We fit security systems to one customer's multi-storey car parks and housing estates, and need a driverless wheeled patrol robot for the night rounds.
It will run our own site software and report to the customer's control room.

1. Forty robots a year. This is a premium product: time in service counts for more than price.
2. No more than 1.1 m long, 0.7 m wide, 1.5 m high and 110 kg.
3. It must turn about within a clear circle of 1.4 m, and shift sideways to a charging post without backing off.
4. At least 6 km/h on the level. It climbs ramps of 15 %, stops on them on any heading, and can go down ten storeys with a full battery. It crosses lips of 20 mm and humps of 50 mm.
5. Four hours on a charge, at 48 V. The customer's posts have two sprung contacts, 20 mm wide and 15 mm high, centred 139 and 177 mm above the ground and 40 mm proud of the post. They give 10 A. The robot may arrive 40 mm off to either side.
6. Outdoors in all weather, IP54.
7. It carries our lidar (62 mm across, 72 mm high) at least 1.1 m up with a fixed heading, cameras all round, and our computer (180 x 140 x 58 mm).
8. It slows for people, and a touch at either end stops it. An emergency stop can be reached from both ends. It holds its place without power, yet a guard can tow it with a flat battery.
9. Any top surface that invites a foot must bear 750 N.
10. One technician changes a wheel or the battery on site with hand tools and a jack.
11. The maker is a small-series machine builder that cuts, folds, welds, machines, prints, laminates, forms and paints. It has outside suppliers for castings, mouldings, gears, electronics and catalogue parts.

The designer's answer:

**What a car park does to the robot**

At 110 kg each wheel carries 110 x 9.81 / 4 = 270 N. A 15 % ramp pulls back with 160 N and rolling adds about 22 N, so at a wheel radius of 100 mm the whole robot needs 18 N m. A 20 mm lip asks 270 N x 60 mm = 16 N m of each wheel that climbs it. I take a kerb strike as ten wheel loads, 2.7 kN fore and aft at the axle, and bumps on the body as 3 g. With all its grip the robot can push 0.8 x 1,079 = 860 N, so the bumpers are sized for 1.5 kN.

**Turning in 1.4 m and moving sideways**

Car-like steering at 35 degrees of lock and a 630 mm wheelbase sweeps a circle of about 2.9 m. Two driven wheels with castors turn on the spot but cannot move sideways. A 100 mm castor also needs a push of 1.33 times its load at a 20 mm lip, where a 200 mm wheel needs 0.75.

So all four wheels steer through ±90 degrees and drive. They stand 400 mm apart across and 630 mm lengthwise. The farthest corner lies under 0.6 m from their middle, so the robot turns within 1.2 m. Each steering axis passes through the middle of its tyre, so the footprint stays the same at every steering angle.

**The wheel, its leg and its steering**

Each wheel is a bought hub motor with gearbox, encoder and spring brake. It gives 13 N m rated and 30 N m peak; four give 52 N m against the ramp's 18. At 180 rpm the robot does 6.8 km/h. The brakes hold 4 x 20 N m against 16.

The wheel hangs from one outboard leg, a bent 10 mm plate. A fork would need a second arm between tyre and suspension. The kerb load acts 111 mm below the middle of the leg's top plate and twists it with 300 N m. On an 80 x 10 section that is about 122 MPa in shear. S235 yields in shear at 136 MPa, which leaves too little in hand; S355 yields at 205, so the leg is S355.

If the whole wheel load rubbed at the tyre's edge, swivelling would take 270 x 0.8 x 0.035 = 7.6 N m. A 6.5 N m servo through 19 and 57 teeth gives 19 N m. The kingpin runs in two taper roller bearings whose middles lie 36 mm apart. The kerb load puts about 11 kN on the upper and 14 kN on the lower, inside static ratings of roughly 30 and 40 kN. Steering has no brake, so a kerb struck by the tyre's edge can turn the wheel against its servo. That puts 2.7 kN x 35 mm / 3 = 32 N m on a servo good for 14, so it needs a slip clutch before release.

**Keeping four wheels on the ground**

Four rigid wheels would leave one in the air at a lip. Two equal wishbones, 105 mm long and 70 mm apart, keep the kingpin upright and give ±20 mm. The damper lies on their diagonal and moves 0.555 mm for each millimetre at the wheel, so its 50 N/mm spring acts as 15 N/mm there. Across a 15 % slope the body leans less than 2 degrees. I estimate the centre of mass under 350 mm, which puts the sideways tipping angle near 30 degrees.

**A flat frame with the battery underneath**

The frame is a 4 mm laser-cut floor welded to two 20 x 40 mm tubes, with 8 mm plates for the wishbones. It needs only simple jigs, which suits forty a year; a cast frame would need patterns.

The battery hangs below the floor to keep mass low. It holds 48 V x 20 Ah = 960 Wh, or 240 W for four hours. Electronics and lights take about 100 W and level rolling 36 W at the wheels; the rest is for brakes, steering, losses and ramps.

Going down at 6 km/h with a full battery, the drivers would have to burn about 230 W, so they hold the descent to 4 km/h. Two 120 W resistors lie on unbroken floor, which takes their heat.

**Getting the sensors up without the weight**

One tall body would be simpler, but it would raise the covers' mass. A folded aluminium pedestal carries a printed head for the computer, a turret with six cameras, and a 22 x 3 mm tube for the lidar, whose middle stands at 1,264 mm. A hand that pulls the lidar with 100 N bends the tube at its foot with 44 N m, or 58 MPa. A pin and a screw fix the heading. The head is closed with foam cords, O-rings and filtered vents.

**Covers for forty robots a year**

Nose, tail and head have ledges, bosses and laps inside, so they are sintered in PA12 with no tools. Moulds would never pay, and laminates would need every boss bonded in. The long sides are plain enough for vacuum-formed ABS. The deck is 2 mm aluminium on four 20 mm square tubes through the pedestal. I estimate under 140 MPa below a 750 N foot on a 140 mm pad, still to be tested.

**Stopping, docking and towing**

Both emergency stops and both bumper edges act on a two-channel safety relay, which drops the drive contactors and the brake supply. Lidar, depth camera, scanner and sonar slow the robot first. A spring-return key switch opens the brakes for towing, and a screw in each axle does so with a flat battery. With a plain button, any child could free the robot on a ramp. The key must be held, 300 mm up at the tail, so a guard who tows alone uses the screws even with a charged battery. The tow eye is welded across the ends of the frame tubes at the tail.

The dock strips are 122 x 34 mm, centred at the posts' heights. They lie 19 mm behind the front bumper's face, within the contacts' 40 mm. A diode and a contactor keep them dead from within.

**Leads that turn with the wheels**

Each wheel lead runs up the leg and through the kingpin's 14 mm bore to a slack loop, where it twists over a long free length; slip rings would add wear and cost. One trunk climbs inside the pedestal. Rubber channels line the windows it enters by.

**Building and servicing it**

The frame is welded and coated, and four wheel modules are built on the bench and pinned on. Electrics, pedestal, battery box, bumpers, covers, head and deck follow. The deck is in two halves that slide off round the pedestal.

A wheel comes off with one plug and one nut. The battery is unplugged through a hatch. Its box then drops 93 mm to the ground and slides out sideways between the wheels, which stand 560 mm apart when steered to 90 degrees with their legs turned away from it.

**Check against the brief**

- Volume: met; only the side panels need a forming tool. Price: not costed. Time in service: not shown; the lives of tyres, gears, leads and battery must be worked out.
- Size: met, 978 x 608 x 1,300 mm.
- Mass: 80 kg is the design figure. A tally of the pieces comes nearer 92 kg; to be weighed.
- Turning and sideways travel: met.
- Speed: met, 6.8 km/h.
- Ramp, holding and lips: met on torque, though a lip takes 16 N m, above the motor's rated 13 and inside its peak of 30. Grip in the wet is to be tested.
- Ten storeys down: to be tested. At 6 km/h, 230 W would leave a thin margin below the resistors' 240 W; at 4 km/h it is 230 x 4 / 6 = 153 W.
- Humps: met; 73 mm remains under the battery screws at full bump.
- Four hours: to be tested; the budget leaves about 100 W for brakes, steering, losses, ramps and the two safety scanners.
- Docking: met sideways, with 51 mm for the 40 asked. In height it is to be tested: only 9 mm is spare, so the spring seats must be set with care. The strips lie just 4 mm apart, where wet dirt could bridge them, so a 3 mm rib on the dock housing parts them. It stands 5 mm proud of the strips, which makes the way over it 14 mm.
- IP54: to be tested. The base is open underneath and relies on sealed units, so the inertial sensor and the steering encoders are bought to IP67. The sonar sensors, dock camera, key switches, satellite antennas and safety edges are bought to IP65 or better. The corner scanner has no stated rating, and goes when the safety scanners come. The charging socket and reset button have none either, and must be ordered with one. The battery can't be charged in frost, and needs a heater that the model lacks.
- Lidar and computer: met, with the lidar's base at 1,228 mm and 180 x 140 x 58 mm for the computer. Cameras all round: open; the six need lenses wider than 60 degrees, which their order must state.
- Reporting by 5G inside the car parks: to be tested.
- Slowing for people: to be tested with the site software.
- Touch stop: missed at full speed, not shown at creeping speed. The edges are 18 mm deep, too thin to absorb a stop from 6 km/h. The creep speed has to be set from their squeeze and the brakes' delay. The long sides have no edge, and at the front right corner the scanner stands out past it. Two safety-rated outdoor laser scanners, at opposite corners and inside the edges' line, must replace it, slow the robot to a creep through the safety relay and stop it before a side touches anyone. The swinging tyres leave them no room under the bumpers, so they need openings in the covers' corners; their view along the sides, their range and their inputs on the fully taken relay have to be worked out, and they are dear.
- Emergency stops and holding without power: met; the buttons stand about 780 and 740 mm up, 314 and 222 mm behind the bumpers' faces.
- Towing: to be tested. Wheels left crosswise by a flat battery must first be turned by hand against their gears. With its brakes off it runs down a ramp with 160 - 22 = 138 N, which a strap can't hold back, so a rigid tow bar, still to be drawn, must come with each robot. The wheels don't castor, so the pull needed in bends is to be calculated. A collar and a cross pin hold the bar on both sides of the tow eye.
- Foot load: to be tested. The front box's flat 3 mm printed top invites a foot too; it needs ribs, and a sum to size them.
- Wheel and battery change: met, with a jack for the wheel. For the battery's plugs the technician must reach some 260 mm under the tail.

The model that follows doesn't have the two safety scanners or the steering's slip clutches yet, and they hold up its release.

design.py (build123d, millimetres) builds the pieces and their assembly, and ends with product, the parts list, where each made piece names the folder of its shop programs. Its other words: bodies: what moves as one, the first standing still; joins: how the copies of a body hold; joints: a tree, each at 0 in the pose drawn; stops: copies that meet at the end of a range; loops: pins that close a linkage; couples: gears, screws, belts and cables; rolls: how it runs on the floor; springs: their two ends; cables: drawn only; order: each copy with the way it comes from, and how far; show: about six seconds of the product at work; along: threaded on before the wire is fixed; yearly: how many are made in a year; spec: the ratings, loads, sizes and flows of such a product; drives: what moves each axis. Part 1 of 5:

FILE: design.py
"""Security patrol robot: four steered hub-motor wheels on wishbones, a pedestal, a sensor head, a turret and a mast."""
import math
from functools import cache

from build123d import *


# Running gear. The robot faces -y.
TRACK, WHEELBASE, MIDDLE_Y = 400, 630, 30  # the middle between the axles lies behind the body's
AXLES_Y = (MIDDLE_Y - WHEELBASE / 2, MIDDLE_Y + WHEELBASE / 2)
TYRE_D, TYRE_W, TYRE_SHOULDER, RIM_D = 200, 70, 30, 104
AXLE_Z = TYRE_D / 2
AXLE_D, AXLE_FLATS, AXLE_SHOULDER_D, AXLE_END = 16, 13, 32, 72  # hub motor axle, M16 x 1.5
WHEEL_CABLE, WHEEL_BEND = 8, 25  # the wheel's lead, and its radius round the leg and into the kingpin
LEAD_NOTCH_W, LEAD_NOTCH_TOP = 9, 152  # the lead leaves the axle sideways, sheltered in the leg
COUPLING_D, COUPLING_Z, COUPLING_L = 12, 170, 24  # the wheel unplugs on the leg: the height of the joint, and the length of each half
CLIP_AT, CLIP_TAB = COUPLING_Z + COUPLING_L / 2, 14  # P-clip round the socket: its height, and from its middle to its screw
LEG_T, LEG_R, LEG_X, LEG_TOP = 10, 15, 50, 216  # plate, inside radius, outer face, top face
LEG_W, LEG_END_W, LEG_BACK = 80, 50, 31
STEER_RANGE, STEER_STOP = 90, 95  # what the controller uses, and where the leg meets its stop pin
STOP_PIN_D, STOP_PIN_L, STOP_PIN_IN, STOP_PIN_AT = 10, 40, 16, 37.5

# Steering gearbox, packed with grease behind two lip seals; lid and servo lie on flange sealant. Heights from the underside of its case
GEARBOX_Z, CASE_H, LID_H, CAVITY_Z = 230, 40, 17, 27
GEARBOX_H = CASE_H + LID_H
CASE_HALF, CASE_SHOULDER, CASE_END, CASE_END_HALF, CASE_R = 52, 48, 90, 38, 12
CASE_STEP_Y, CASE_STEP_H = 40, 13  # both ends of the case are cut away underneath
MODULE, GEAR_TEETH, PINION_TEETH, BACKLASH = 1.5, 57, 19, 0.12
CENTRES = MODULE * (GEAR_TEETH + PINION_TEETH) / 2
# Two taper roller bearings, back to back: bore, outside, width, width of the cup, and the bore of the shoulder behind the cup
LOWER_BORE, LOWER_D, LOWER_W, LOWER_CUP, LOWER_LIP_D = 30, 55, 17, 13, 49  # ISO 355 size 32006
UPPER_BORE, UPPER_D, UPPER_W, UPPER_CUP, UPPER_LIP_D = 25, 47, 15, 11.5, 42  # ISO 355 size 32005
SEAT_FIT, JOURNAL_FIT, GEAR_FIT = -0.02, 0.01, 0.03  # N7, k5, and the gear's press fit
LOWER_Z, UPPER_Z = 7.5, 44.5
# DIN 3760 AS seals close both bearing bores: 40 x 55 x 7 on the kingpin, 30 x 47 x 7 on a sleeve between the upper cone and the nut
LIP_SEAL_W, LAND_D, SLEEVE_D, SLEEVE_L, LIP_LEAD_IN = 7, 40, 30, 8, (0.75, 1.5)
SLEEVE_Z, BOSS_D = UPPER_Z + UPPER_W, 53
BOSS_TOP, WASHER_Z = SLEEVE_Z + LIP_SEAL_W + 0.5, SLEEVE_Z + SLEEVE_L
TAB_WASHER_T, LOCK_TAB_W, LOCK_TAB_R, LOCK_SLOT_W, LOCK_SLOT_R = 1.25, 5, 10.5, 6, 10.2  # DIN 5406 MB5, and its slot in the thread
NUT_Z, SHAFT_NUT_D, NUT_FACE_D, SHAFT_NUT_H, NUT_PITCH, RELIEF_D, RELIEF_W = WASHER_Z + TAB_WASHER_T, 38, 32, 7, 1.5, 22.7, 3  # DIN 981 KM5 sets the bearings' play
GEAR_ROOM_D, PINION_ROOM_D, ROOM_R, HUB_ROOM_D, HUB_ROOM_H = 92, 36, 8, 26, 10
GEAR_BORE, GEAR_Z, GEAR_HUB_D, GEAR_HUB_H, GEAR_RIM_Z, GEAR_W, GEAR_HOLE_D, GEAR_HOLE_PCD = 28, LOWER_Z + LOWER_W + 1, 39, 16, 2, 12, 15, 58
GEAR_COLLAR_D = 34  # the gear stands on a collar that lies inside the lower bearing's cage; hub and key end short of the upper one's
PINION_Z, PINION_W, PINION_HUB_D, PINION_HUB_H = GEAR_Z + GEAR_RIM_Z, 13, 22, 9  # its hub points down
KEY_W, KEY_H, KEY_L, KEY_SEAT, KEYWAY_TO = 8, 7, 16, 4, 17.3  # DIN 6885 for a 28 shaft
SERVO_SQUARE, SERVO_PILOT, SERVO_PCD, SERVO_L, SERVO_FLANGE = 60, 50, 70, 86, 8  # 60 mm servo flange
SERVO_Z, SERVO_SEAT_W, SERVO_SEAT_R = GEARBOX_H - SERVO_FLANGE, 62, 5  # the flange is sunk in the lid
SERVO_SHAFT, SERVO_SHAFT_L, SERVO_KEY, SERVO_KEYWAY_TO = 12, 30, 4, 7.8  # DIN 6885 for a 12 shaft
KINGPIN_FLANGE_D, KINGPIN_FLANGE_T, KINGPIN_PCD, LEG_THREAD = 60, 13, 42, 9.5
KINGPIN_PILOT_D, KINGPIN_PILOT_H, KINGPIN_BORE, KINGPIN_TOP = 24, 4, 14, 96  # the bore passes the lead's 12 plug
KINGPIN_FOOT = LEG_TOP - GEARBOX_Z
CHANNEL_W, CHANNEL_Z, CHANNEL_X = 10, KINGPIN_FOOT + 4.5, 22.5  # the lead's way through the flange: width, height of its middle, start of its bend
GROMMET_BORE, GROMMET_L = 10, 8
RING_D, RING_BORE, RING_HUB, RING_RIM, RING_H, READER_SPACER = 40.74, 20, 30, 10, 18, 20  # magnetic encoder 41
RING_Z = GEARBOX_H + READER_SPACER
READER_FACE, READER_SCREW = RING_D / 2 + 0.2, RING_D / 2 + 17.2  # the gap is set with a shim, within the play of the screws
LID_HOLES = [(x, y) for x in (-42, 42) for y in (-42, 42)]
DOWEL_HOLES, DOWEL_D, DOWEL_L = [(28, -45), (-40, 56)], 5, 16
DOWEL_TIGHT, DOWEL_FREE = DOWEL_D - 0.02, DOWEL_D + 0.02  # pressed into the case, sliding in the lid
READER_HOLES = [(x, -READER_SCREW) for x in (-14, 14)]
UPRIGHT_HOLES = [(y, z) for z in (8, CASE_H + 8) for y in (-32, 32)]
UPRIGHT_THREAD, LID_THREAD, READER_THREAD = 14, 12, 9

# Suspension: a parallelogram with the spring damper on its diagonal
ARM_L, ARM_W, ARM_T = 105, 80, 20
FORK_W, FORK_R, FORK_DEEP = 38, 8, (56, 22)  # the long fork takes the damper
PIVOT_X, PIVOT_Z, PIVOT_RISE, SWING = 25, 254, 70, 11
CHEEK_GAP, UPRIGHT_HALF, CHEEK_EDGE, CHEEK_R = 82.4, 50, 13, 10
FRAME_GAP, BULKHEAD_T = 83, 8  # the welded frame leaves room for its coat and for the pull of its seams
UPRIGHT_WEB, UPRIGHT_FILLET, SHEAR_WEB_T = 6, 2, 4
PIN_D, PIN_PLAY, PIN_HEAD_D, PIN_HEAD_H = 8, 0.06, 13, 3  # the play is before plating
PIN_TIP, PIN_NOSE_D, PIN_NOSE_L = 7, 6, 4  # a long nose draws the bores into line
PIN_GRIP, SHIM_T = 2 * UPRIGHT_HALF + 0.4, 1  # at the frame, whose plate is as rolled, a shim is picked to suit
PIN_GROOVE_D, PIN_GROOVE_W = 6, 0.8  # DIN 6799 size 6
BUSH_D, BUSH_L, BUSH_FLANGE_D, BUSH_FLANGE_T, BUSH_CHAMFER = 10, 9.5, 15, 1, 1  # the seat's chamfer clears the bend under the flange
EYE_D, EYE_BORE, EYE_W = 18, 12, 20
SPACER_D, SPACER_BORE, SPACER_L, SPACER_SPIGOT, SPACER_FIT = 15, 8.1, (FORK_W - EYE_W) / 2 - 0.2, 9.5, 0.08  # pressed into the damper's eye
DAMPER_L, DAMPER_SEAT, SPRING_D, SPRING_WIRE, HELPER_L = math.hypot(ARM_L, PIVOT_RISE), 28, 34, 5, 8  # the helper spring lies closed

# Frame
FLOOR_Z, FLOOR_T, FLOOR_HALF, FLOOR_FRONT, FLOOR_BACK = 226, 4, 258, -436, 456
FLOOR_TOP = FLOOR_Z + FLOOR_T
SPINE_HALF, STEP_X = 45, 128
WELL_BAY, WELL_STEP, WELL_END = 95, 57, 70  # edges of a wheel well, from its axle
RAIL_X, RAIL_W, RAIL_H, RAIL_WALL = 30, 20, 40, 2
RAIL_Z = FLOOR_Z - RAIL_H
FLOOR_END_HALF = 235
WEB_HOLE, UPRIGHT_WINDOW, UPRIGHT_WINDOW_Z = 40, 36, 76
TAB_W, TAB_PLAY = 24, 0.8
LEAD_SLOT, LEAD_SLOT_Y = (76, 32), 200
TOW_T, TOW_TOP, TOW_Z, TOW_HOLE, TOW_R = 8, 222, 160, 30, 28
BULKHEAD_H = PIVOT_Z + PIVOT_RISE + CHEEK_EDGE - FLOOR_TOP

# Body
BODY_HALF, NOSE_Y, TAIL_Y, NOSE_R, TAIL_R, BODY_Z = 275, -450, 470, 100, 70, 228
BEVEL_W, BEVEL_H, SILL, BODY_WALL, LEDGE_W = 30, 34, 8, 3, 22
NOSE_SEAM, TAIL_SEAM, SEAM = -140, 335, 0.5
MIDDLE_SEAM = 0.2  # nose and tail are in halves that fit the printer
RIDGE_Y, RIDGE_Z, RIDGE_R, NOSE_SLOPE, TAIL_SLOPE, DECK_T = -135, 450, 400, 17, 7.5, 2
NOSE_SCREW, PANEL_SCREWS, SIDE_SENSOR = (-182, 287), [(-112, 311), (302, 318)], (-16, 366)
SHELL_FEET_X, SHELL_FOOT_IN = (76, 168), 26
NOSE_DECK_SCREWS, TAIL_DECK_SCREWS = [(150, -407), (232, -235)], [(150, 427), (232, 360)]
NOSE_SENSOR = (131, 286)
TAIL_SENSOR, TAIL_BUTTON, TAIL_SWITCH = (70, 300), (110, 300), (150, 300)
SENSOR_D, PANEL_HOLE = 22, 22.3  # IEC 60947-5-1 panel hole
LAMP_Z, LAMP_ANGLE, LAMP_W, LAMP_H, LAMP_R, LAMP_BEZEL = 295, 39, 82, 48, 18, 5
LAMP_BACK, LAMP_SCREW_X, LAMP_EAR_T, LAMP_LEAD_Y = 71, 52, 3, 16
LAMP_REAR, LAMP_BOARD, LAMP_BOARD_R = LAMP_BACK - LAMP_EAR_T, (LAMP_W + 1, LAMP_H + 1), LAMP_R + 0.5
BOX_HALF, BOX_FRONT, BOX_Z, BOX_TOP, BOX_R, BOX_WALL = 113, -456, 250, 409, 12, 3
BOX_CAMERA_Z, BARREL_D, BOX_SENSOR = 340, 14, (42, 376)
BOX_SCREWS = [(x, y) for x in (-101, 101) for y in (-400, -340)]
ANTENNA_D, ANTENNA_Y, REAR_ANTENNA_Y, REAR_ANTENNA_Z, ANTENNA_STUD = 106, -397, 385, 402, 16
ANTENNA_BASE_PCD, ANTENNA_LEAD_HOLE = 56, 30
EARTH_STUD_AT, EARTH_STUD_D, EARTH_STUD_L = (-24, 352), 4, 12  # clinched in the deck, under the rear antenna's base
POST_W, POST_T, POST_FOOT, POST_HOLE_X, POST_Y = 40, 4, 36, 243, -170  # cover posts
DECK_PLUG = (108, -185)  # a domed cap ahead of each front corner of the pedestal
BELLY_HALF, BELLY_Y, BELLY_Z, BELLY_T, BELLY_FLANGE, BELLY_TAB = 200, 205, 96, 2, 50, 24
BELLY_SCREWS, KEYHOLE_D, KEYHOLE_L = [(x, y) for x in (-238, 238) for y in (-145, 145)], 11, 8  # the box hangs on its slackened screws
BELLY_LOCKS = [(x, y) for x in (-238, 238) for y in (-50, 50)]  # screws in round holes keep it from unhooking
GRIP, GRIP_Z = (100, 24), 200
HAND_HOLE, HAND_HOLE_Z, BELLY_HATCH, BELLY_HATCH_SCREW_X = (130, 66), 141, (164, 80), 74  # behind the battery's plugs
WALL_SCREW_Y, WALL_SCREW_Z, WALL_PILOT = 190, (112, 205), 3.3
BATTERY, BATTERY_SCREWS = (360, 250, 84), [(x, y) for x in (-160, 160) for y in (-105, 105)]
PACK_POWER, PACK_GAUGE, PACK_SOCKET_L = (32, 20, 50, 55), (16, 12, 20, 35), 14  # the battery's sockets: width, height, height of the middle, reach of the plug
BAR_H, BAR_T, BAR_GAP, EDGE_W, EDGE_END_R, FRONT_BAR_END, REAR_BAR_END = 20, 10, 1, 18, 13, -265, 412
# A tab fills each corner of a bumper, clear of the steered leg: its inner edge and its screws, with the robot's end at -y
BUMPER_TAB_T, SHELL_SCREW_ROOM = 4, 10
FRONT_TAB_EDGE, FRONT_TAB_SCREWS = [(100, -405), (175, -400), (205, -358), (256, -343), (272, -280)], [(115, -420), (222, -370)]
REAR_TAB_EDGE, REAR_TAB_SCREWS = [(125, -420)], [(140, -434), (220, -432)]
DOCK_HALF, DOCK_Y, DOCK_DEEP, DOCK_Z, DOCK_TOP = 67, -459, 72, 117, 200
STRIP, STRIP_Z, STUD_X, STUD_Y = (122, 34, 3), (139, 177), 50, -6
DOCK_RIB = (130, 6, 3)  # keeps wet dirt from bridging the strips: its length, how far it stands out, and its thickness
DOCK_SCREWS_Y = (-424, -400)
LIGHT_Y, LIGHT_BOARD, LIGHT_H, LIGHT_EAR_Y, LIGHT_EAR_T, BOARD_T = 300, (150, 24), 11, 20, 3.5, 1.6
BOARD_SUNK, POTTING_T, LIGHT_CABLE = 3, 2.5, 3  # lamps and ground lights are potted behind their boards, round the lead
SCANNER_AT, SCANNER_BOX, SCANNER_Z = (-262, -450), (48, 44, 50), 154
SCANNER_LIP, SCANNER_STRUT = (3, 8), [(-240, -446, 166), (-205, -430, 194)]
SCANNER_SCREWS, SCANNER_ARM_T, SCANNER_SCREW_L = [(-196, -416), (-218, -407)], 14, 35

# Pedestal and head
PEDESTAL_HALF, PEDESTAL_FRONT, PEDESTAL_BACK, PEDESTAL_TOP, PEDESTAL_T, PEDESTAL_R = 100, -137, 251, 511, 2, 8
PEDESTAL_Y, PEDESTAL_L = (PEDESTAL_FRONT + PEDESTAL_BACK) / 2, PEDESTAL_BACK - PEDESTAL_FRONT
PEDESTAL_FLANGE, PEDESTAL_SCREW_IN, PEDESTAL_PITCH = 24, 14, 140
# Four tubes pass through the pedestal and carry the deck, with a ledge before and behind it: 750 N on a 140 pad gives the sheet under 140 MPa
DECK_SEAM, BEARER, BEARER_WALL, BEARER_HALF, BEARER_PLAY, BEARER_SCREW_X = PEDESTAL_Y, 20, 1.5, 240, 0.4, 134  # the deck parts between the middle two, and comes off round the pedestal
BEARERS_Y = [DECK_SEAM + step for step in (-169, -16, 16, 169)]
DECK_LEDGE_W, DECK_LEDGE_T, DECK_LEDGE_LEG, DECK_LEDGE_SLOPE = 176, 3, 18, 6
RIVET_NUT_HOLE, RIVET_NUT_HEAD, RIVET_NUT_L = 6, 7, 8.7  # blind rivet nut M4, whose small countersunk head lies flush
SERVICE_WINDOW, SERVICE_WINDOW_AT, HARNESS_WINDOW, HARNESS_WINDOW_H = (140, 110), (88, 75), (80, 70), 105
TRAY_T, TRAY_HALF, TRAY_FRONT, TRAY_BACK = 3, 124, -125, 285
HATCH_HALF, HATCH_FRONT, HATCH_BACK, HATCH_SEAL = 105, -111, 265, (15.5, 6.5)  # the seal lies this far beside the hatch, and beyond its ends
HEAD_Z = PEDESTAL_TOP + TRAY_T
HEAD_PROFILE = [(-230, 620), (-196, 724), (-150, 747), (180, 786), (342, 657), (296, HEAD_Z), (-135, HEAD_Z)]
HEAD_HALF, HEAD_SIDE, HEAD_BEVEL, HEAD_R, HEAD_WALL, HEAD_PANEL_T = 130, 160, 23, 28, 4, 2
HEAD_JOINTS = (-152, 184)  # bonded laps that let the shell fit the printer
HEAD_MULLION_W, HEAD_LAP, HEAD_LAP_T, PANEL_SEAL_IN = 40, 8, 4, 28
PANEL_GROOVE, PANEL_CORD = (3.4, 2.5), (3, 4)  # a tall, soft cord follows the panel between its screws
PANEL_SEAL_BACK, PANEL_OPENING_BACK = 255, 250  # the seal cuts across the panel's rear tip, to stay near the screws
HEAD_PANEL_SCREWS = [(-138, 694), (168, 733), (208, 577), (-58, 576)]
HEAD_SCREWS = [(x, y) for x in (-114, 114) for y in (-95, 160)]
WINDOW_Z, WINDOW = 688, (232, 26, 2)
DEPTH_CAMERA_AT, DEPTH_CAMERA_DIP, DEPTH_CAMERA_PITCH, DEPTH_VIEW = (13.5, -17.5), 15, 152, (136, 21)  # it looks down at the road ahead
CROWN_HALF, CROWN_FRONT, CROWN_BACK, CROWN_TOP, CROWN_BLEND, STOP_Z = 78, -140, 180, 808, 8, 780
STOP_DEEP = 18  # a short switch leaves the mast's mouth open
BLISTER_AT, BLISTER_D, BLISTER_L = (141, 80, 522), 12, 44  # on the bevel under each side
AERIAL, AERIAL_X = (100, 20, 3), (62, 80)  # blades stuck inside the plastic face and back
CROWN_FIELD, CROWN_FIELD_AT = (160, 18, 1), (-48, 790)  # sunk field in each side
CROWN_PLATE_T, CROWN_PLUG_D = 8, 12
CEILING_Z = CROWN_TOP - HEAD_WALL
CROWN_PLATE_Z = CEILING_Z - CROWN_PLATE_T
HEAD_POSTS, HEAD_POST_D = [(x, y) for x in (-55, 55) for y in (-65, 134)], 12
VENT_X, VENT_SLOT, VENT_SLOTS, VENT_PITCH, FAN_PITCH, FILTER_T = 75, (38, 4), 6, 7, 50, 8
TURRET_Y, NECK_D, NECK_BORE, NECK_PCD, NECK_PILOT_D, NECK_PILOT_H = 78, 72, 36, 54, 42, 8
CORD, CORD_GROOVE, NECK_RING, BEACON_RING = 2, (2.7, 1.5), 63, 100  # O-rings: cord, groove and bores
TURRET_D, TURRET_Z, TURRET_H, TURRET_R, TURRET_SPLIT, TURRET_WALL = 190, 853, 72, 30, 38, 3
TURRET_CAMERAS, CAMERA_SQUARE, CAMERA_AT, TURRET_PCD, BEACON_PCD, DRAIN_PCD = 6, 23, 57, 140, 80, 90
BEACON_D, BEACON_H = 124, 28
MAST_Y, MAST_D, MAST_WALL, MAST_Z, MAST_TOP = -114, 22, 3, 800, 1135
FOOT_D, FOOT_H, FOOT_LIP_D, FOOT_LIP_T = 46, 20, 50, 2  # its height counts from the crown plate
FOOT_BASE_D, FOOT_SPIGOT_D, FOOT_SPIGOT_H, FOOT_PCD, FOOT_BORE = 43, 27, 7, 36, 17
MAST_PIN_D, MAST_PIN_L, MAST_PIN_Z, MAST_SCREW_Z = 4, 16, 816, 1113  # they give the lidar its heading
BRACKET_Z, BRACKET_W, SHELF_Z, SHELF_T, LIDAR_OFFSET, LIDAR_D, LIDAR_PCD = 1105, 30, 1220, 8, 22, 62, 44
CLAMP_Y, CLAMP_Z = 17, 1120
PLUG_WAY = MAST_D - 2 * MAST_WALL  # bracket and mast pass an RJ45 plug beside the other lead
DOME_R, DOME_RIM, TILT = 27, 14, 30
TILT_Z = SHELF_Z - DOME_R * math.sin(math.radians(TILT)) - DOME_RIM * math.cos(math.radians(TILT))

# Electrics. A unit: length, width and height, fins a side, and its sockets in columns and rows
DRIVER, CONVERTER, RESISTOR = (150, 97, 31, 4, 5, 2), (110, 74, 32, 4, 2, 1), (190, 40, 20, 0, 1, 1)
CONTACTOR, DIODE, IMU = (70, 44, 56, 0, 3, 1), (90, 50, 30, 0, 3, 2), (44, 30, 16, 0, 1, 1)
FUSE_BOX, LOW_FUSE_BOX, RELAY, SONAR_HUB = (130, 50, 40, 0, 5, 2), (110, 50, 36, 0, 4, 1), (130, 50, 34, 0, 7, 2), (110, 40, 20, 0, 5, 2)
COMPUTER, NETWORK, ROUTER = (180, 140, 58, 7, 7, 1), (104, 66, 30, 0, 5, 1), (104, 66, 30, 0, 4, 2)
# Where their middles lie, and how they are turned from x
DRIVER_AT, CONVERTER_AT, RESISTOR_AT = [(174, 55, 90), (-174, 20, 90)], [(-54, -70, 90), (54, -70, 90)], [(72, 95, 90), (-72, 95, 90)]
CONTACTOR_AT, DIODE_AT, IMU_AT = [(162, 165, 0), (-197, 138, 90), (-149, 138, 90)], (0, 110, 90), (0, 25, 90)  # one contactor for the dock, two for the drives
FUSE_BOX_AT, LOW_FUSE_BOX_AT, RELAY_AT, SONAR_HUB_AT = (-191, 208, 0), (-158, -119, 90), (191, 222, 0), (-208, -119, 90)
COMPUTER_AT, NETWORK_AT, ROUTER_AT = (0, 35, 90), (38, 196, 90), (-38, 196, 90)
EAR, EAR_PLATE, SOCKET_ROWS = 6, 4.5, 20  # from a unit's end to its screws, its base plate, and between its rows of sockets
FLOOR_WINDOWS = [(*at[:2], 70, 110) for at in DRIVER_AT] + [(side * 70, -70, 44, 72) for side in (1, -1)]
FLOOR_WINDOWS += [(*at[:2], 90, 28) for at in (FUSE_BOX_AT, RELAY_AT)] + [(*LOW_FUSE_BOX_AT[:2], 30, 72)]  # they lighten the floor, which stays whole under the resistors
CONTROLLER_AT, CONTROLLER = (180, -104, 90), (120, 84)  # behind the left side panel
PLUG_PITCH, PLUG_ROW = 18, 31
PLUG_ROWS = {1: ["supply", "CAN left", "lamps", "lights", "CAN head", "CAN battery"], -1: ["CAN right", "sonar", "IMU", "dock", "charger", "stop"]}
CONTROLLER_PLUGS = {name: ((n - (len(row) - 1) / 2) * PLUG_PITCH, side * PLUG_ROW) for side, row in PLUG_ROWS.items() for n, name in enumerate(row)}
HOOD, HOOD_WALL, HOOD_RIM, HOOD_RIM_T, HOOD_EAR = (124, 88, 18), 2.5, 8, 4.5, 12  # inside length, width and height
HOOD_HOLES = [(x * (HOOD[0] / 2 + HOOD_EAR), y * 30) for x in (-1, 1) for y in (-1, 1)]
SEAL_GROOVE, SEAL_CORD = (3.4, 2), (3, 3)
SOCKET_THREAD, SOCKET_HOLE, SOCKET_FLANGE, SOCKET_FACE, SOCKET_TAIL = 10, 10.4, (13, 2), 8, 12  # M8 socket for a board, fitted from behind the panel, IEC 61076-2-104
SOCKET_LEGS, SOCKET_LEG_HOLE = 12.5, 3  # two soldered legs of each socket carry the board
TRUNK_Y, TRUNK_SLOT, TRUNK_PITCH = -88, (80, 36), (14, 14)
TRUNK_LEADS = {"computer": 7, "network": 6, "CAN": 4, "front stop": 4, "rear stop": 4, "scanner": 3, "dock camera": 3, "front antenna": 4, "rear antenna": 4}
TRUNK_HOLES = {name: ((2 - n % 5) * TRUNK_PITCH[0], (0.5 - n // 5) * TRUNK_PITCH[1]) for n, name in enumerate(TRUNK_LEADS)}

UP = (Align.CENTER, Align.CENTER, Align.MIN)
DOWN = (Align.CENTER, Align.CENTER, Align.MAX)
PITCH = {3: 0.5, 4: 0.7, 5: 0.8, 6: 1.0}  # ISO 261 coarse
CLEAR = {3: 3.4, 4: 4.5, 5: 5.5, 6: 6.6}  # ISO 273 medium
INSERT_HOLE, INSERT_DEPTH = 5, 10  # heat-set insert M4 x 8
SMALL_PILOT = 2.3  # tapping screw 2.9
CLINCH_HOLE = {4: 5.4, 5: 6.4}  # self-clinching nuts
SINK = {5: 11.2, 6: 13.44}  # ISO 10642
FLIP = Rot(180, 0, 0)


def sin(degrees):
    return math.sin(math.radians(degrees))


def cos(degrees):
    return math.cos(math.radians(degrees))


def tan(degrees):
    return math.tan(math.radians(degrees))


def circle_of(pcd, count, start=0, at=(0, 0)):
    return [(at[0] + pcd / 2 * cos(start + 360 * k / count), at[1] + pcd / 2 * sin(start + 360 * k / count)) for k in range(count)]


def both_sides(points):
    return [(side * x, y) for side in (1, -1) for x, y in points]


def facing(at, way):
    """A place whose z axis points along way."""
    return Location(Plane(at, x_dir=(0, 1, 0) if abs(way[0]) > 0.9 else (1, 0, 0), z_dir=way))


def standing(at, z=0):
    """The place of a unit from its middle and its turn."""
    return Pos(*at[:2], z) * Rot(0, 0, at[2])


def spots(at, points):
    """Points of a unit, as they lie on the floor or the tray."""
    x0, y0, turn = at
    return [(x0 + x * cos(turn) - y * sin(turn), y0 + x * sin(turn) + y * cos(turn)) for x, y in points]


def boss(d, h):
    Cylinder(d / 2, h, align=UP)


def bore(d, depth):
    Cylinder(d / 2, depth, align=DOWN, mode=Mode.SUBTRACT)


def tapped(d, depth):
    """A blind thread, drilled three pitches deeper."""
    bore(d, depth)
    bore(d - PITCH[d], depth + 3 * PITCH[d])


def countersunk(d, depth):
    bore(CLEAR[d], depth)
    Cone(0, SINK[d] / 2, SINK[d] / 2, align=DOWN, mode=Mode.SUBTRACT)


def insert_boss(length=11):
    """A boss below the place, with the hole for an M4 heat-set insert."""
    Cylinder(6, length, align=DOWN)
    bore(INSERT_HOLE, INSERT_DEPTH)


def block(x, y, z, mode=Mode.ADD):
    with Locations((sum(x) / 2, sum(y) / 2, sum(z) / 2)):
        Box(abs(x[1] - x[0]), abs(y[1] - y[0]), abs(z[1] - z[0]), mode=mode)


def rounded(points, radius):
    """A polygon with one corner radius, or one for each corner."""
    radii = radius if isinstance(radius, list) else [radius] * len(points)
    with BuildSketch() as outline:
        Polygon(*points, align=None)
        for point, r in zip(points, radii):
            if r:
                fillet(outline.vertices().sort_by_distance((*point, 0))[0], r)
    return outline.sketch


def beside(points, gap, closed=False):
    """The corners of the line that runs gap to the left of the given one."""
    corners = [Vector(p) for p in points]
    lefts = [Vector(0, 0, 1).cross(b - a).normalized() for a, b in zip(corners, corners[1:] + corners[:closed])]
    pairs = zip(lefts[-1:] + lefts, lefts) if closed else zip(lefts[:1] + lefts, lefts + lefts[-1:])
    return [tuple(p + (a + b) * (gap / (1 + a.dot(b))))[:2] for p, (a, b) in zip(corners, pairs)]


def folded(points, t, r):
    """The section of a bent sheet: one face runs through points, the metal lies to its left, r is the inside radius."""
    corners = [Vector(p) for p in points]
    turns_left = [(b - a).cross(c - b).Z > 0 for a, b, c in zip(corners, corners[1:], corners[2:])]
    near, far = ([0, *(r + t * (left == outer) for left in turns_left), 0] for outer in (True, False))
    return rounded(points + beside(points, t)[::-1], near + far[::-1])


def turned(profile):
    """A solid of revolution about z through (radius, z) corners."""
    with BuildPart() as solid:
        with BuildSketch(Plane.XZ):
            Polygon(*profile, align=None)
        revolve(axis=Axis.Z)
    return solid.part


def ring(d, bore_d, h):
    return turned([(bore_d / 2, 0), (d / 2, 0), (d / 2, h), (bore_d / 2, h)])


def other_hand(part):
    with BuildPart() as mirrored:
        add(part)
        mirror(about=Plane.YZ, mode=Mode.REPLACE)
    return mirrored.part


# ---------------------------------------------------------------- body covers

RIDGE_TURN = NOSE_SLOPE + TAIL_SLOPE
RIDGE_START = RIDGE_Y - RIDGE_R * tan(RIDGE_TURN / 2) * cos(NOSE_SLOPE)
RIDGE_END = RIDGE_Y + RIDGE_R * tan(RIDGE_TURN / 2) * cos(TAIL_SLOPE)
CREST_Y = RIDGE_START + RIDGE_R * sin(NOSE_SLOPE)


def deck_z(y):
    """Height of the deck: two slopes and the round ridge between them."""
    if y <= RIDGE_START:
        return RIDGE_Z + (y - RIDGE_Y) * tan(NOSE_SLOPE)
    if y >= RIDGE_END:
        return RIDGE_Z - (y - RIDGE_Y) * tan(TAIL_SLOPE)
    return deck_z(RIDGE_START) + math.sqrt(RIDGE_R**2 - (y - CREST_Y) ** 2) - RIDGE_R * cos(NOSE_SLOPE)


def deck_slope(y):
    return math.degrees(math.asin((CREST_Y - min(max(y, RIDGE_START), RIDGE_END)) / RIDGE_R))


def on_deck(x, y, above=0):
    return Pos(x, y, deck_z(y)) * Rot(deck_slope(y), 0, 0) * Pos(0, 0, above)


def deck_layer(low, high):
    """All that lies between two distances above the deck's face."""
    line = [(y, deck_z(y) + low / cos(slope)) for y, slope in ((NOSE_Y - 20, NOSE_SLOPE), (TAIL_Y + 20, TAIL_SLOPE))]
    ridge = beside([(NOSE_Y, deck_z(NOSE_Y)), (RIDGE_Y, RIDGE_Z), (TAIL_Y, deck_z(TAIL_Y))], low)[1]
    with BuildPart() as layer:
        with BuildSketch(Plane.YZ):
            add(folded([line[0], ridge, line[1]], high - low, RIDGE_R + low))
        extrude(amount=BODY_HALF + 10, both=True)
    return layer.part


def wall_corners(x, y, inward, ledge=True):
    """The wall where the body's outline passes (x, y): sill, side, shoulder bevel and the ledge under the deck."""
    def at(depth, z):
        return (x + inward[0] * depth, y + inward[1] * depth, z)

    def under_deck(depth, drop):
        return at(depth, deck_z(y + inward[1] * depth) - drop)

    shoulder, seat = deck_z(y + inward[1] * BEVEL_W) - BEVEL_H, DECK_T + 0.6
    outside = [at(SILL, BODY_Z), at(0, BODY_Z + SILL), at(0, shoulder), under_deck(BEVEL_W, 0)]
    top = [under_deck(BEVEL_W, seat), under_deck(BEVEL_W + LEDGE_W, seat), under_deck(BEVEL_W + LEDGE_W, seat + 3.5), under_deck(BEVEL_W - 1, seat + 3.5)]
    inside = [at(BODY_WALL, shoulder - 1.1), at(BODY_WALL, BODY_Z + SILL + 1.2), at(SILL + 4.2, BODY_Z)]
    return outside + (top if ledge else [under_deck(BEVEL_W, 1.5 * BODY_WALL)]) + inside


def wall_section(x, y, inward, ledge=True):
    return Face(Wire.make_polygon(wall_corners(x, y, inward, ledge)))


def corner_walls(end_y, radius, seam_y):
    """Sections along one end of the body, round its corner, and along the side to the seam."""
    way = 1 if end_y < 0 else -1
    cx, cy = BODY_HALF - radius, end_y + way * radius
    across = [wall_section(x, end_y, (0, way)) for x in (MIDDLE_SEAM / 2, cx)]
    corner = [wall_section(cx + radius * sin(a), cy - way * radius * cos(a), (-sin(a), way * cos(a))) for a in range(0, 91, 10)]
    side = [wall_section(BODY_HALF, cy + (seam_y - cy) * k / 10, (-1, 0)) for k in range(11)]
    return across, corner, side


def shell_fixings(end_y, seam_y, panel_screw, deck_screws):
    """Feet on the floor, the tongue behind the side panel, and bosses under the deck."""
    way = 1 if end_y < 0 else -1
    foot = [(8.5, 0), (SHELL_FOOT_IN + 8, 0), (SHELL_FOOT_IN + 8, 13), (1.5, 17), (1.5, 7)]
    for x in SHELL_FEET_X:
        extrude(Plane.YZ.offset(x) * rounded([(end_y + way * d, FLOOR_TOP + h) for d, h in foot], 0), amount=7, both=True)
        with Locations(Pos(x, end_y + way * SHELL_FOOT_IN, FLOOR_TOP) * FLIP):
            bore(INSERT_HOLE, INSERT_DEPTH)
    y, z = panel_screw
    inner = BODY_HALF - BODY_WALL
    block((inner - 11, inner), (seam_y - way * 1, y + way * 10), (z - 12, z + 12))
    block((inner - 11, inner + 1), (seam_y - way * 22, seam_y - way * 1), (z - 12, z + 12))
    with Locations(facing((inner, y, z), (1, 0, 0))):
        bore(INSERT_HOLE, INSERT_DEPTH + 1)
    with Locations(*[on_deck(x, y, -DECK_T) for x, y in deck_screws]):
        insert_boss()


LAMP = Pos(BODY_HALF - NOSE_R, NOSE_Y + NOSE_R, LAMP_Z) * Rot(0, 0, LAMP_ANGLE) * Rot(90, 0, 0)  # z points out of the corner
LAMPS = [LAMP, Pos(NOSE_R - BODY_HALF, NOSE_Y + NOSE_R, LAMP_Z) * Rot(0, 0, -LAMP_ANGLE) * Rot(90, 0, 0)]


@cache
def make_nose_left():
    with BuildPart() as nose:
        for sections in corner_walls(NOSE_Y, NOSE_R, NOSE_SEAM):
            loft(sections)
        with BuildSketch(Plane.XZ.offset(-NOSE_Y + 10)):  # notch for the front box
            with Locations((0, BOX_Z - SEAM)):
                RectangleRounded(2 * (BOX_HALF + SEAM), 200, BOX_R + SEAM, align=(Align.CENTER, Align.MIN))
        extrude(amount=-70, mode=Mode.SUBTRACT)
        with BuildSketch(Plane(LAMP).offset(LAMP_BACK)):
            RectangleRounded(LAMP_W + 0.6, LAMP_H + 0.6, LAMP_R + 0.3)
        extrude(amount=40, mode=Mode.SUBTRACT)
        with BuildPart(mode=Mode.SUBTRACT):  # sunk bezel round the lamp
            with BuildSketch(Plane(LAMP).offset(LAMP_BACK)):
                RectangleRounded(LAMP_W + 2 * LAMP_BEZEL, LAMP_H + 2 * LAMP_BEZEL, LAMP_R + LAMP_BEZEL)
            extrude(amount=40)
            with Locations(LAMP.position):
                Cylinder(NOSE_R - 1, 2 * LAMP_H, mode=Mode.SUBTRACT)
        with Locations(facing((NOSE_SENSOR[0], NOSE_Y - 1, NOSE_SENSOR[1]), (0, -1, 0))):
            bore(SENSOR_D, 5)
        with Locations(*[LAMP * Pos(x, 0, LAMP_BACK) * FLIP for x in (-LAMP_SCREW_X, LAMP_SCREW_X)]):
            Cylinder(3.5, 11.5, align=DOWN)
            bore(SMALL_PILOT, 9.5)
        shell_fixings(NOSE_Y, NOSE_SEAM, PANEL_SCREWS[0], NOSE_DECK_SCREWS)
        with Locations(facing((BODY_HALF + 1, *NOSE_SCREW), (1, 0, 0))):
            bore(CLEAR[4], 5)
    return nose.part


def make_nose_right():
    return other_hand(make_nose_left())


@cache
def make_tail_left():
    with BuildPart() as tail:
        for sections in corner_walls(TAIL_Y, TAIL_R, TAIL_SEAM):
            loft(sections)
        shell_fixings(TAIL_Y, TAIL_SEAM, PANEL_SCREWS[1], TAIL_DECK_SCREWS)
        for (x, z), d in ((TAIL_SENSOR, SENSOR_D), (TAIL_BUTTON, PANEL_HOLE), (TAIL_SWITCH, PANEL_HOLE)):
            with Locations(facing((x, TAIL_Y + 1, z), (0, 1, 0))):
                bore(d, 5)
    return tail.part


def make_tail_right():
    return other_hand(make_tail_left())


@cache
def make_side_panel_left():
    start, end = NOSE_SEAM + SEAM, TAIL_SEAM - SEAM
    with BuildPart() as panel:
        loft([wall_section(BODY_HALF, start + (end - start) * k / 24, (-1, 0), ledge=False) for k in range(25)])
        with Locations(*[facing((BODY_HALF + 1, y, z), (1, 0, 0)) for y, z in PANEL_SCREWS]):
            bore(CLEAR[4], 5)
        with Locations(facing((BODY_HALF + 1, *SIDE_SENSOR), (1, 0, 0))):
            bore(SENSOR_D, 5)
    return panel.part


def make_side_panel_right():
    return other_hand(make_side_panel_left())


DECK_SCREWS = both_sides(NOSE_DECK_SCREWS) + both_sides(TAIL_DECK_SCREWS)
BEARER_SCREWS, DECK_PLUGS = [(x, y) for y in BEARERS_Y for x in (BEARER_SCREW_X, -BEARER_SCREW_X)], both_sides([DECK_PLUG])
BASE_SCREWS = circle_of(ANTENNA_BASE_PCD, 3, 90, (0, REAR_ANTENNA_Y))


@cache
def whole_deck():
    edge = BEVEL_W + SEAM + 0.3
    x = BODY_HALF - edge
    with BuildPart() as deck:
        for end_y, radius, way in ((NOSE_Y, NOSE_R, 1), (TAIL_Y, TAIL_R, -1)):  # the edges are square to the sheet
            with BuildSketch(Plane(on_deck(0, end_y + way * edge))):
                add(rounded([(-way * x, 0), (way * x, 0), (way * x, way * 600), (-way * x, way * 600)], [radius - edge + 2] * 2 + [0, 0]))
            extrude(amount=100, both=True)
        add(deck_layer(-DECK_T, 0), mode=Mode.INTERSECT)
        with BuildSketch():
            with Locations((0, PEDESTAL_Y)):
                RectangleRounded(2 * PEDESTAL_HALF + 4, PEDESTAL_L + 4, PEDESTAL_R + 4)
        extrude(amount=RIDGE_Z, mode=Mode.SUBTRACT)
        with Locations(*[on_deck(x, y, 1) for x, y in DECK_SCREWS + BEARER_SCREWS + BOX_SCREWS + BASE_SCREWS]):
            bore(CLEAR[4], 5)
        with Locations(*[on_deck(x, y, 1) for x, y in DECK_PLUGS]):
            bore(CROWN_PLUG_D, 5)
        with Locations(on_deck(*EARTH_STUD_AT, 1)):
            bore(EARTH_STUD_D, 5)
        with Locations(on_deck(0, ANTENNA_Y + 4, 1), on_deck(0, REAR_ANTENNA_Y, 1)):
            bore(ANTENNA_LEAD_HOLE, 5)
    return deck.part


def deck_half(whole, keep):
    """What lies ahead of the deck's seam (Keep.TOP), or behind it."""
    with BuildPart() as half:
        add(whole)
        seam = Plane(on_deck(0, DECK_SEAM) * Rot(90, 0, 0))
        split(bisect_by=seam.offset(SEAM / 2 if keep == Keep.TOP else -SEAM / 2), keep=keep)
    return half.part


def make_deck():
    return deck_half(whole_deck(), Keep.TOP)


def make_rear_deck():
    return deck_half(whole_deck(), Keep.BOTTOM)


def deck_seal(keep):
    """Drawn free: the pedestal squeezes it from 8 to 6."""
    with BuildPart() as seal:
        add(deck_layer(0, 8))
        with BuildSketch():
            with Locations((0, PEDESTAL_Y)):
                for out, mode in ((6, Mode.ADD), (-2, Mode.SUBTRACT)):
                    RectangleRounded(2 * (PEDESTAL_HALF + out), PEDESTAL_L + 2 * out, PEDESTAL_R + PEDESTAL_T + out, mode=mode)
        extrude(amount=RIDGE_Z + 20, mode=Mode.INTERSECT)
    return deck_half(seal.part, keep)


def make_front_box():
    step = NOSE_Y + BEVEL_W - 1
    with BuildPart() as box:
        with BuildSketch(Plane.XZ.offset(-BOX_FRONT)):
            with Locations((0, (BOX_Z + BOX_TOP) / 2)):
                RectangleRounded(2 * BOX_HALF, BOX_TOP - BOX_Z, BOX_R)
        extrude(amount=-200)
        fillet(box.edges().group_by(Axis.Y)[0], 4)
        with BuildSketch(Plane.XZ.offset(-BOX_FRONT - BOX_WALL)):
            with Locations((0, (BOX_Z + BOX_TOP) / 2)):
                RectangleRounded(2 * (BOX_HALF - BOX_WALL), BOX_TOP - BOX_Z - 2 * BOX_WALL, BOX_R - BOX_WALL)
        extrude(amount=-200, mode=Mode.SUBTRACT)
        for x, y in BOX_SCREWS:
            block((x - math.copysign(6, x), math.copysign(BOX_HALF - 2.5, x)), (y - 9, y + 7), (deck_z(y) - 5, BOX_TOP - 5))
        heel = RIDGE_Y + (BOX_TOP - 1.2 - RIDGE_Z) / tan(NOSE_SLOPE)
        with BuildSketch(Plane.YZ):  # stands on the deck
            Polygon((step, 0), (0, 0), (0, BOX_TOP + 1), (heel, BOX_TOP + 1), (heel, deck_z(heel)), (step, deck_z(step)), align=None)
        extrude(amount=BODY_HALF, both=True, mode=Mode.SUBTRACT)
        with Locations(*[on_deck(x, y, -1) * FLIP for x, y in BOX_SCREWS]):
            bore(INSERT_HOLE, INSERT_DEPTH + 1)
        with Locations((0, ANTENNA_Y, BOX_TOP)):
            bore(ANTENNA_STUD + 0.5, BOX_WALL)
        with Locations(*[facing((x, BOX_FRONT, z), (0, -1, 0)) for x, z in both_sides([BOX_SENSOR])]):
            bore(SENSOR_D, BOX_WALL)
        with Locations(facing((0, BOX_FRONT, BOX_CAMERA_Z), (0, -1, 0))):
            bore(BARREL_D + 0.3, BOX_WALL)
    return box.part


def make_antenna_base():
    with BuildPart() as base:
        with Locations((0, REAR_ANTENNA_Y, REAR_ANTENNA_Z)):
            Cylinder(ANTENNA_D / 2 - 2, 40, align=DOWN)
        split(bisect_by=Plane(on_deck(0, REAR_ANTENNA_Y)))
        with Locations((0, REAR_ANTENNA_Y, REAR_ANTENNA_Z)):
            bore(ANTENNA_STUD + 0.5, 30)
        with Locations((0, REAR_ANTENNA_Y, REAR_ANTENNA_Z - BOX_WALL)):
            bore(38, 30)
        with Locations(*[on_deck(x, y, -1) * FLIP for x, y in BASE_SCREWS]):
            bore(WALL_PILOT, 13)
    return base.part


LIGHT_HOLES, LAMP_HOLES = both_sides([(RAIL_X, y) for y in (LIGHT_EAR_Y, -LIGHT_EAR_Y)]), both_sides([(LAMP_SCREW_X, 0)])


def board_seat(size, corner=1):
    with BuildSketch() as seat:
        RectangleRounded(size[0] + 0.6, size[1] + 0.6, corner + 0.3)
    return seat.sketch


def potting(seat, lead_y):
    with BuildPart() as resin:
        extrude(Pos(0, 0, BOARD_SUNK - POTTING_T) * seat, amount=POTTING_T)
        with Locations((0, lead_y, BOARD_SUNK)):
            bore(LIGHT_CABLE, POTTING_T)
    return resin.part


def make_lamp_lens():
    """Curved like the corner; its skirt is bonded to the inside of the shell, and holds the board on a ledge."""
    with BuildPart() as lens:
        with BuildSketch(Plane.XY.offset(LAMP_REAR)):
            RectangleRounded(LAMP_W + 6, LAMP_H + 6, LAMP_R + 3)
        extrude(amount=NOSE_R - LAMP_REAR)
        Cylinder(NOSE_R - BODY_WALL - 0.1, 80, rotation=(90, 0, 0), mode=Mode.INTERSECT)
        for inset, radius, mode in ((0, NOSE_R + 1.5, Mode.ADD), (4, NOSE_R - 2.5, Mode.SUBTRACT)):
            with BuildPart(mode=mode):
                with BuildSketch(Plane.XY.offset(LAMP_BACK)):
                    RectangleRounded(LAMP_W - inset, LAMP_H - inset, LAMP_R - inset / 2)
                extrude(amount=40)
                Cylinder(radius, 80, rotation=(90, 0, 0), mode=Mode.INTERSECT)
        with BuildPart(mode=Mode.SUBTRACT):  # the face lies back from its rim
            with BuildSketch(Plane.XY.offset(LAMP_BACK)):
                RectangleRounded(LAMP_W - 14, LAMP_H - 14, LAMP_R - 7)
            extrude(amount=40)
            Cylinder(NOSE_R, 80, rotation=(90, 0, 0), mode=Mode.SUBTRACT)
        with BuildSketch(Plane.XY.offset(LAMP_REAR)):  # ears
            SlotCenterToCenter(2 * LAMP_SCREW_X, 12)
            with Locations(*LAMP_HOLES):
                Circle(CLEAR[3] / 2, mode=Mode.SUBTRACT)
        extrude(amount=LAMP_EAR_T)
        extrude(Pos(0, 0, LAMP_REAR) * board_seat(LAMP_BOARD, LAMP_BOARD_R), amount=BOARD_SUNK + BOARD_T, mode=Mode.SUBTRACT)
    return lens.part


def bumper_line(end_y, radius, side_y, out):
    """One face of a bumper, out from the body's outline, seen from above with the robot's end at -y."""
    x, y = BODY_HALF + out, -abs(end_y) - out
    return [(-x, -abs(side_y)), (-x, y), (x, y), (x, -abs(side_y))], radius + out


FRONT_BUMPER, REAR_BUMPER = (NOSE_Y, NOSE_R, FRONT_BAR_END), (TAIL_Y, TAIL_R - 30, REAR_BAR_END)


def bumper_bar(bumper):
    line, radius = bumper_line(*bumper, BAR_GAP + BAR_T)
    with BuildPart() as bar:
        with BuildSketch():
            add(folded(line, BAR_T, radius - BAR_T))
        extrude(amount=-BAR_H)
    return bar.part

def safety_edge(bumper):
    line, radius = bumper_line(*bumper, BAR_GAP + BAR_T)
    with BuildPart() as edge:
        with BuildLine() as path:
            FilletPolyline(*line, radius=radius)
        with BuildSketch(Plane.XZ.offset(-line[0][1])):
            x = line[0][0]
            add(rounded([(x, 0), (x - EDGE_W, 0), (x - EDGE_W, -BAR_H), (x, -BAR_H)], [0, 7, 7, 0]))
        sweep(path=path.line)
        with BuildSketch(Plane.XY.offset(1)):  # round end caps
            with Locations((0, line[0][1])):
                RectangleRounded(2 * (EDGE_W - x + 0.2), 600, EDGE_END_R, align=(Align.CENTER, Align.MAX))
        extrude(amount=-BAR_H - 2, mode=Mode.INTERSECT)
    return edge.part


def make_front_bar():
    return bumper_bar(FRONT_BUMPER)


def make_rear_bar():
    return bumper_bar(REAR_BUMPER)


def bumper_tab(bumper, edge, holes):
    """Welded into the bar's corner and along its arm; the other corner takes the same plate, turned over."""
    (*_, corner, (x, _)), radius = bumper_line(*bumper, BAR_GAP)
    outline = [(edge[0][0], corner[1]), corner, (x, edge[-1][1]), *edge[::-1]]
    with BuildPart() as tab:
        with BuildSketch():
            add(rounded(outline, [0, radius, 0, 0] + [8] * (len(edge) - 1)))
            for d, points in (*holes.items(), (SHELL_SCREW_ROOM, [(SHELL_FEET_X[1], SHELL_FOOT_IN - abs(bumper[0]))])):
                with Locations(*points):
                    Circle(d / 2, mode=Mode.SUBTRACT)
        extrude(amount=BUMPER_TAB_T)
    return tab.part


def make_bumper_tab():
    return bumper_tab(FRONT_BUMPER, FRONT_TAB_EDGE, {CLEAR[6]: FRONT_TAB_SCREWS, CLEAR[4]: [(-x, y) for x, y in SCANNER_SCREWS]})


def make_rear_bumper_tab():
    return bumper_tab(REAR_BUMPER, REAR_TAB_EDGE, {CLEAR[6]: REAR_TAB_SCREWS})


def make_dock_housing():
    with BuildPart() as housing:
        with BuildSketch(Plane.XZ.offset(-DOCK_Y)):
            with Locations((0, (DOCK_Z + DOCK_TOP) / 2)):
                RectangleRounded(2 * DOCK_HALF, DOCK_TOP - DOCK_Z, 5)
        extrude(amount=-DOCK_DEEP)
        block((-DOCK_HALF, DOCK_HALF), (FLOOR_FRONT - 1, 0), (RAIL_Z, DOCK_TOP), Mode.SUBTRACT)  # passes under the rails
        block((4 - DOCK_HALF, DOCK_HALF - 4), (DOCK_Y + 8, 0), (DOCK_Z + 4, RAIL_Z - 5), Mode.SUBTRACT)
        block((4 - DOCK_HALF, DOCK_HALF - 4), (DOCK_Y + 8, FLOOR_FRONT - 4), (RAIL_Z - 5, DOCK_TOP - 4), Mode.SUBTRACT)
        for z in STRIP_Z:
            block((-STRIP[0] / 2 - 0.3, STRIP[0] / 2 + 0.3), (DOCK_Y, DOCK_Y + 2), (z - STRIP[1] / 2 - 0.3, z + STRIP[1] / 2 + 0.3), Mode.SUBTRACT)
            with Locations(*[facing((x, DOCK_Y, z + STUD_Y), (0, -1, 0)) for x in (-STUD_X, STUD_X)]):
                bore(CLEAR[4], 8)
        rib_z = sum(STRIP_Z) / 2
        block((-DOCK_RIB[0] / 2, DOCK_RIB[0] / 2), (DOCK_Y - DOCK_RIB[1], DOCK_Y + 1), (rib_z - DOCK_RIB[2] / 2, rib_z + DOCK_RIB[2] / 2))
        for y in DOCK_SCREWS_Y:
            with Locations((-RAIL_X, y, RAIL_Z), (RAIL_X, y, RAIL_Z)):
                bore(CLEAR[4], 5)
            with Locations((-RAIL_X, y, DOCK_Z + 4), (RAIL_X, y, DOCK_Z + 4)):  # for the screw and its driver
                bore(12, 4)
    return housing.part


def make_dock_strip():
    with BuildPart() as strip:
        with BuildSketch():
            RectangleRounded(STRIP[0], STRIP[1], 2)
            with Locations((-STUD_X, STUD_Y), (STUD_X, STUD_Y)):
                Circle(2, mode=Mode.SUBTRACT)  # self-clinching studs M4
        extrude(amount=STRIP[2])
    return strip.part


def make_scanner_housing():
    (x, y), (w, deep, h) = SCANNER_AT, SCANNER_BOX
    with BuildPart() as housing:
        with BuildSketch(Plane.XY.offset(SCANNER_Z)):
            with Locations((x, y)):
                RectangleRounded(w, deep, 4)
        extrude(amount=h)
        with BuildSketch(Plane.XY.offset(SCANNER_Z + h)):  # arm under the bumper
            Polygon((x + 14, y - 6), (x + 24, y - 6), (-187, -427), (-185, -407), (-222, -396), (x + 14, y + 22), align=None)
        extrude(amount=-SCANNER_ARM_T)
        with Locations(*[(*at, SCANNER_Z + h) for at in SCANNER_SCREWS]):
            boss(14, FLOOR_Z - BUMPER_TAB_T - SCANNER_Z - h)
        block((x - w / 2, x - w / 2 + SCANNER_LIP[0]), (y - deep / 2 + 5, y + deep / 2 - 5), (SCANNER_Z + h, SCANNER_Z + h + SCANNER_LIP[1]))  # the outer wall stands up as a lip
        foot, top = map(Vector, SCANNER_STRUT)
        with Locations(Plane(foot, z_dir=top - foot)):
            boss(5, (top - foot).length)
        with Locations(facing((x + w / 2, y - 8, SCANNER_Z + 7), (1, 0, 0))):  # stud under the strut
            boss(6, 10)
        with Locations(*[(*at, FLOOR_Z) for at in SCANNER_SCREWS]):
            bore(CLEAR[4], 40)
        with Locations(*[(*at, FLOOR_TOP - SCANNER_SCREW_L) for at in SCANNER_SCREWS]):
            bore(8, SCANNER_ARM_T)
        block((x - w / 2 + 4, x + w / 2 - 12), (y - deep / 2 + 3, y + deep / 2), (SCANNER_Z + 4, SCANNER_Z + h - 4), Mode.SUBTRACT)
        with Locations((x - 4, y, SCANNER_Z + 4)):
            bore(12.5, 4)
    return housing.part


def make_belly_pan():
    x, z = BELLY_HALF, FLOOR_Z - BELLY_T
    with BuildPart() as pan:
        with BuildSketch(Plane.XZ):
            add(folded([(-x - BELLY_FLANGE, z), (-x, z), (-x, BELLY_Z), (x, BELLY_Z), (x, z), (x + BELLY_FLANGE, z)], BELLY_T, BELLY_T))
        extrude(amount=BELLY_Y, both=True)
        with BuildSketch(Plane.XY.offset(FLOOR_Z)):
            with Locations(*BELLY_SCREWS), Locations((0, KEYHOLE_L)):  # keyholes; a knock from ahead drives the screws into their closed ends
                Circle(KEYHOLE_D / 2)
                with Locations((0, -KEYHOLE_L / 2)):
                    SlotCenterToCenter(KEYHOLE_L, CLEAR[5], rotation=90)
            with Locations(*BELLY_LOCKS):
                Circle(CLEAR[6] / 2)
            tips = [(tx, ty - MIDDLE_Y) for tx, ty in POST_SCREWS if abs(ty - MIDDLE_Y) < BELLY_Y]
            with Locations(*tips), Locations((0, KEYHOLE_L / 2)):  # room for the screws that come through the floor
                SlotCenterToCenter(KEYHOLE_L, 6, rotation=90)
        extrude(amount=-BELLY_T, mode=Mode.SUBTRACT)
        with BuildSketch(Plane.YZ):  # grips
            with Locations((0, GRIP_Z)):
                SlotOverall(*GRIP)
        extrude(amount=x, both=True, mode=Mode.SUBTRACT)
        with Locations(*[(*at, BELLY_Z + BELLY_T) for at in BATTERY_SCREWS]):
            bore(CLEAR[6], BELLY_T)
        with Locations(*[facing((side * x, y, z), (side, 0, 0)) for side in (1, -1) for y in (-WALL_SCREW_Y, WALL_SCREW_Y) for z in WALL_SCREW_Z]):
            bore(CLEAR[4], BELLY_T)
    return pan.part


@cache
def make_belly_wall():
    x, low = BELLY_HALF - BELLY_T, BELLY_Z + 2 * BELLY_T
    with BuildPart() as wall:
        with BuildSketch(Plane.XY.offset(low)):
            add(folded([(-x, BELLY_TAB - BELLY_Y), (-x, -BELLY_Y), (x, -BELLY_Y), (x, BELLY_TAB - BELLY_Y)], BELLY_T, BELLY_T))
        extrude(amount=FLOOR_Z - 1 - low)
        block((8 - x, x - 8), (-BELLY_Y, BELLY_T - BELLY_Y), (BELLY_Z + BELLY_T + 0.3, low))
        block((-SPINE_HALF, SPINE_HALF), (-BELLY_Y, 0), (RAIL_Z - 1, FLOOR_Z), Mode.SUBTRACT)  # rails and leads pass here
        with Locations(*[facing((side * x, -WALL_SCREW_Y, z), (side, 0, 0)) for side in (1, -1) for z in WALL_SCREW_Z]):
            bore(WALL_PILOT, BELLY_T)
    return wall.part


AT_HAND_HOLE, BELLY_HATCH_SCREWS = facing((0, -BELLY_Y, HAND_HOLE_Z), (0, -1, 0)), both_sides([(BELLY_HATCH_SCREW_X, 0)])


def make_rear_belly_wall():
    with BuildPart() as wall:
        add(make_belly_wall())
        with BuildSketch(Plane(AT_HAND_HOLE)):
            RectangleRounded(*HAND_HOLE, 12)
            with Locations(*BELLY_HATCH_SCREWS):
                Circle(CLINCH_HOLE[4] / 2)
        extrude(amount=-BELLY_T, mode=Mode.SUBTRACT)
    return wall.part


def make_belly_hatch():
    with BuildPart() as hatch:
        with BuildSketch():
            RectangleRounded(*BELLY_HATCH, 10)
            with Locations(*BELLY_HATCH_SCREWS):
                Circle(CLEAR[4] / 2, mode=Mode.SUBTRACT)
        extrude(amount=BELLY_T)
    return hatch.part


def make_light_cover():
    """A closed cup with a ledge for the board; its screws stay outside, in four ears."""
    w, deep = LIGHT_BOARD
    with BuildPart() as cover:
        with BuildSketch():
            RectangleRounded(w + 6, deep + 6, 4)
        extrude(amount=LIGHT_H)
        fillet(cover.edges().group_by(Axis.Z)[-1], 3)
        with BuildSketch():
            with Locations(*both_sides([(RAIL_X, 0)])):
                SlotCenterToCenter(2 * LIGHT_EAR_Y, 12, rotation=90)
            with Locations(*LIGHT_HOLES):
                Circle(CLEAR[3] / 2, mode=Mode.SUBTRACT)
        extrude(amount=LIGHT_EAR_T)
        with BuildSketch():
            RectangleRounded(w - 3, deep - 3, 1)
        extrude(amount=LIGHT_H - 2, mode=Mode.SUBTRACT)
        extrude(board_seat(LIGHT_BOARD), amount=BOARD_SUNK + BOARD_T, mode=Mode.SUBTRACT)
    return cover.part


# ---------------------------------------------------------------- pedestal and head

PEDESTAL_SCREWS_Y = [PEDESTAL_Y + k * PEDESTAL_PITCH for k in (-1, 0, 1)]
PEDESTAL_FEET = both_sides([(PEDESTAL_HALF + PEDESTAL_SCREW_IN, y) for y in PEDESTAL_SCREWS_Y])
TRAY_SCREWS = both_sides([(PEDESTAL_HALF - PEDESTAL_SCREW_IN, y) for y in PEDESTAL_SCREWS_Y])


RIDGE_SAG = RIDGE_R - math.sqrt(RIDGE_R**2 - (BEARER / 2) ** 2)  # under the ridge, the deck lies on a bearer's two edges
BEARERS = [on_deck(0, y, -DECK_T - BEARER / 2 - RIDGE_SAG * (RIDGE_START < y < RIDGE_END)) for y in BEARERS_Y]
BEARER_HOLES = [Pos(x, 0, BEARER / 2) for x in (BEARER_SCREW_X, -BEARER_SCREW_X)]
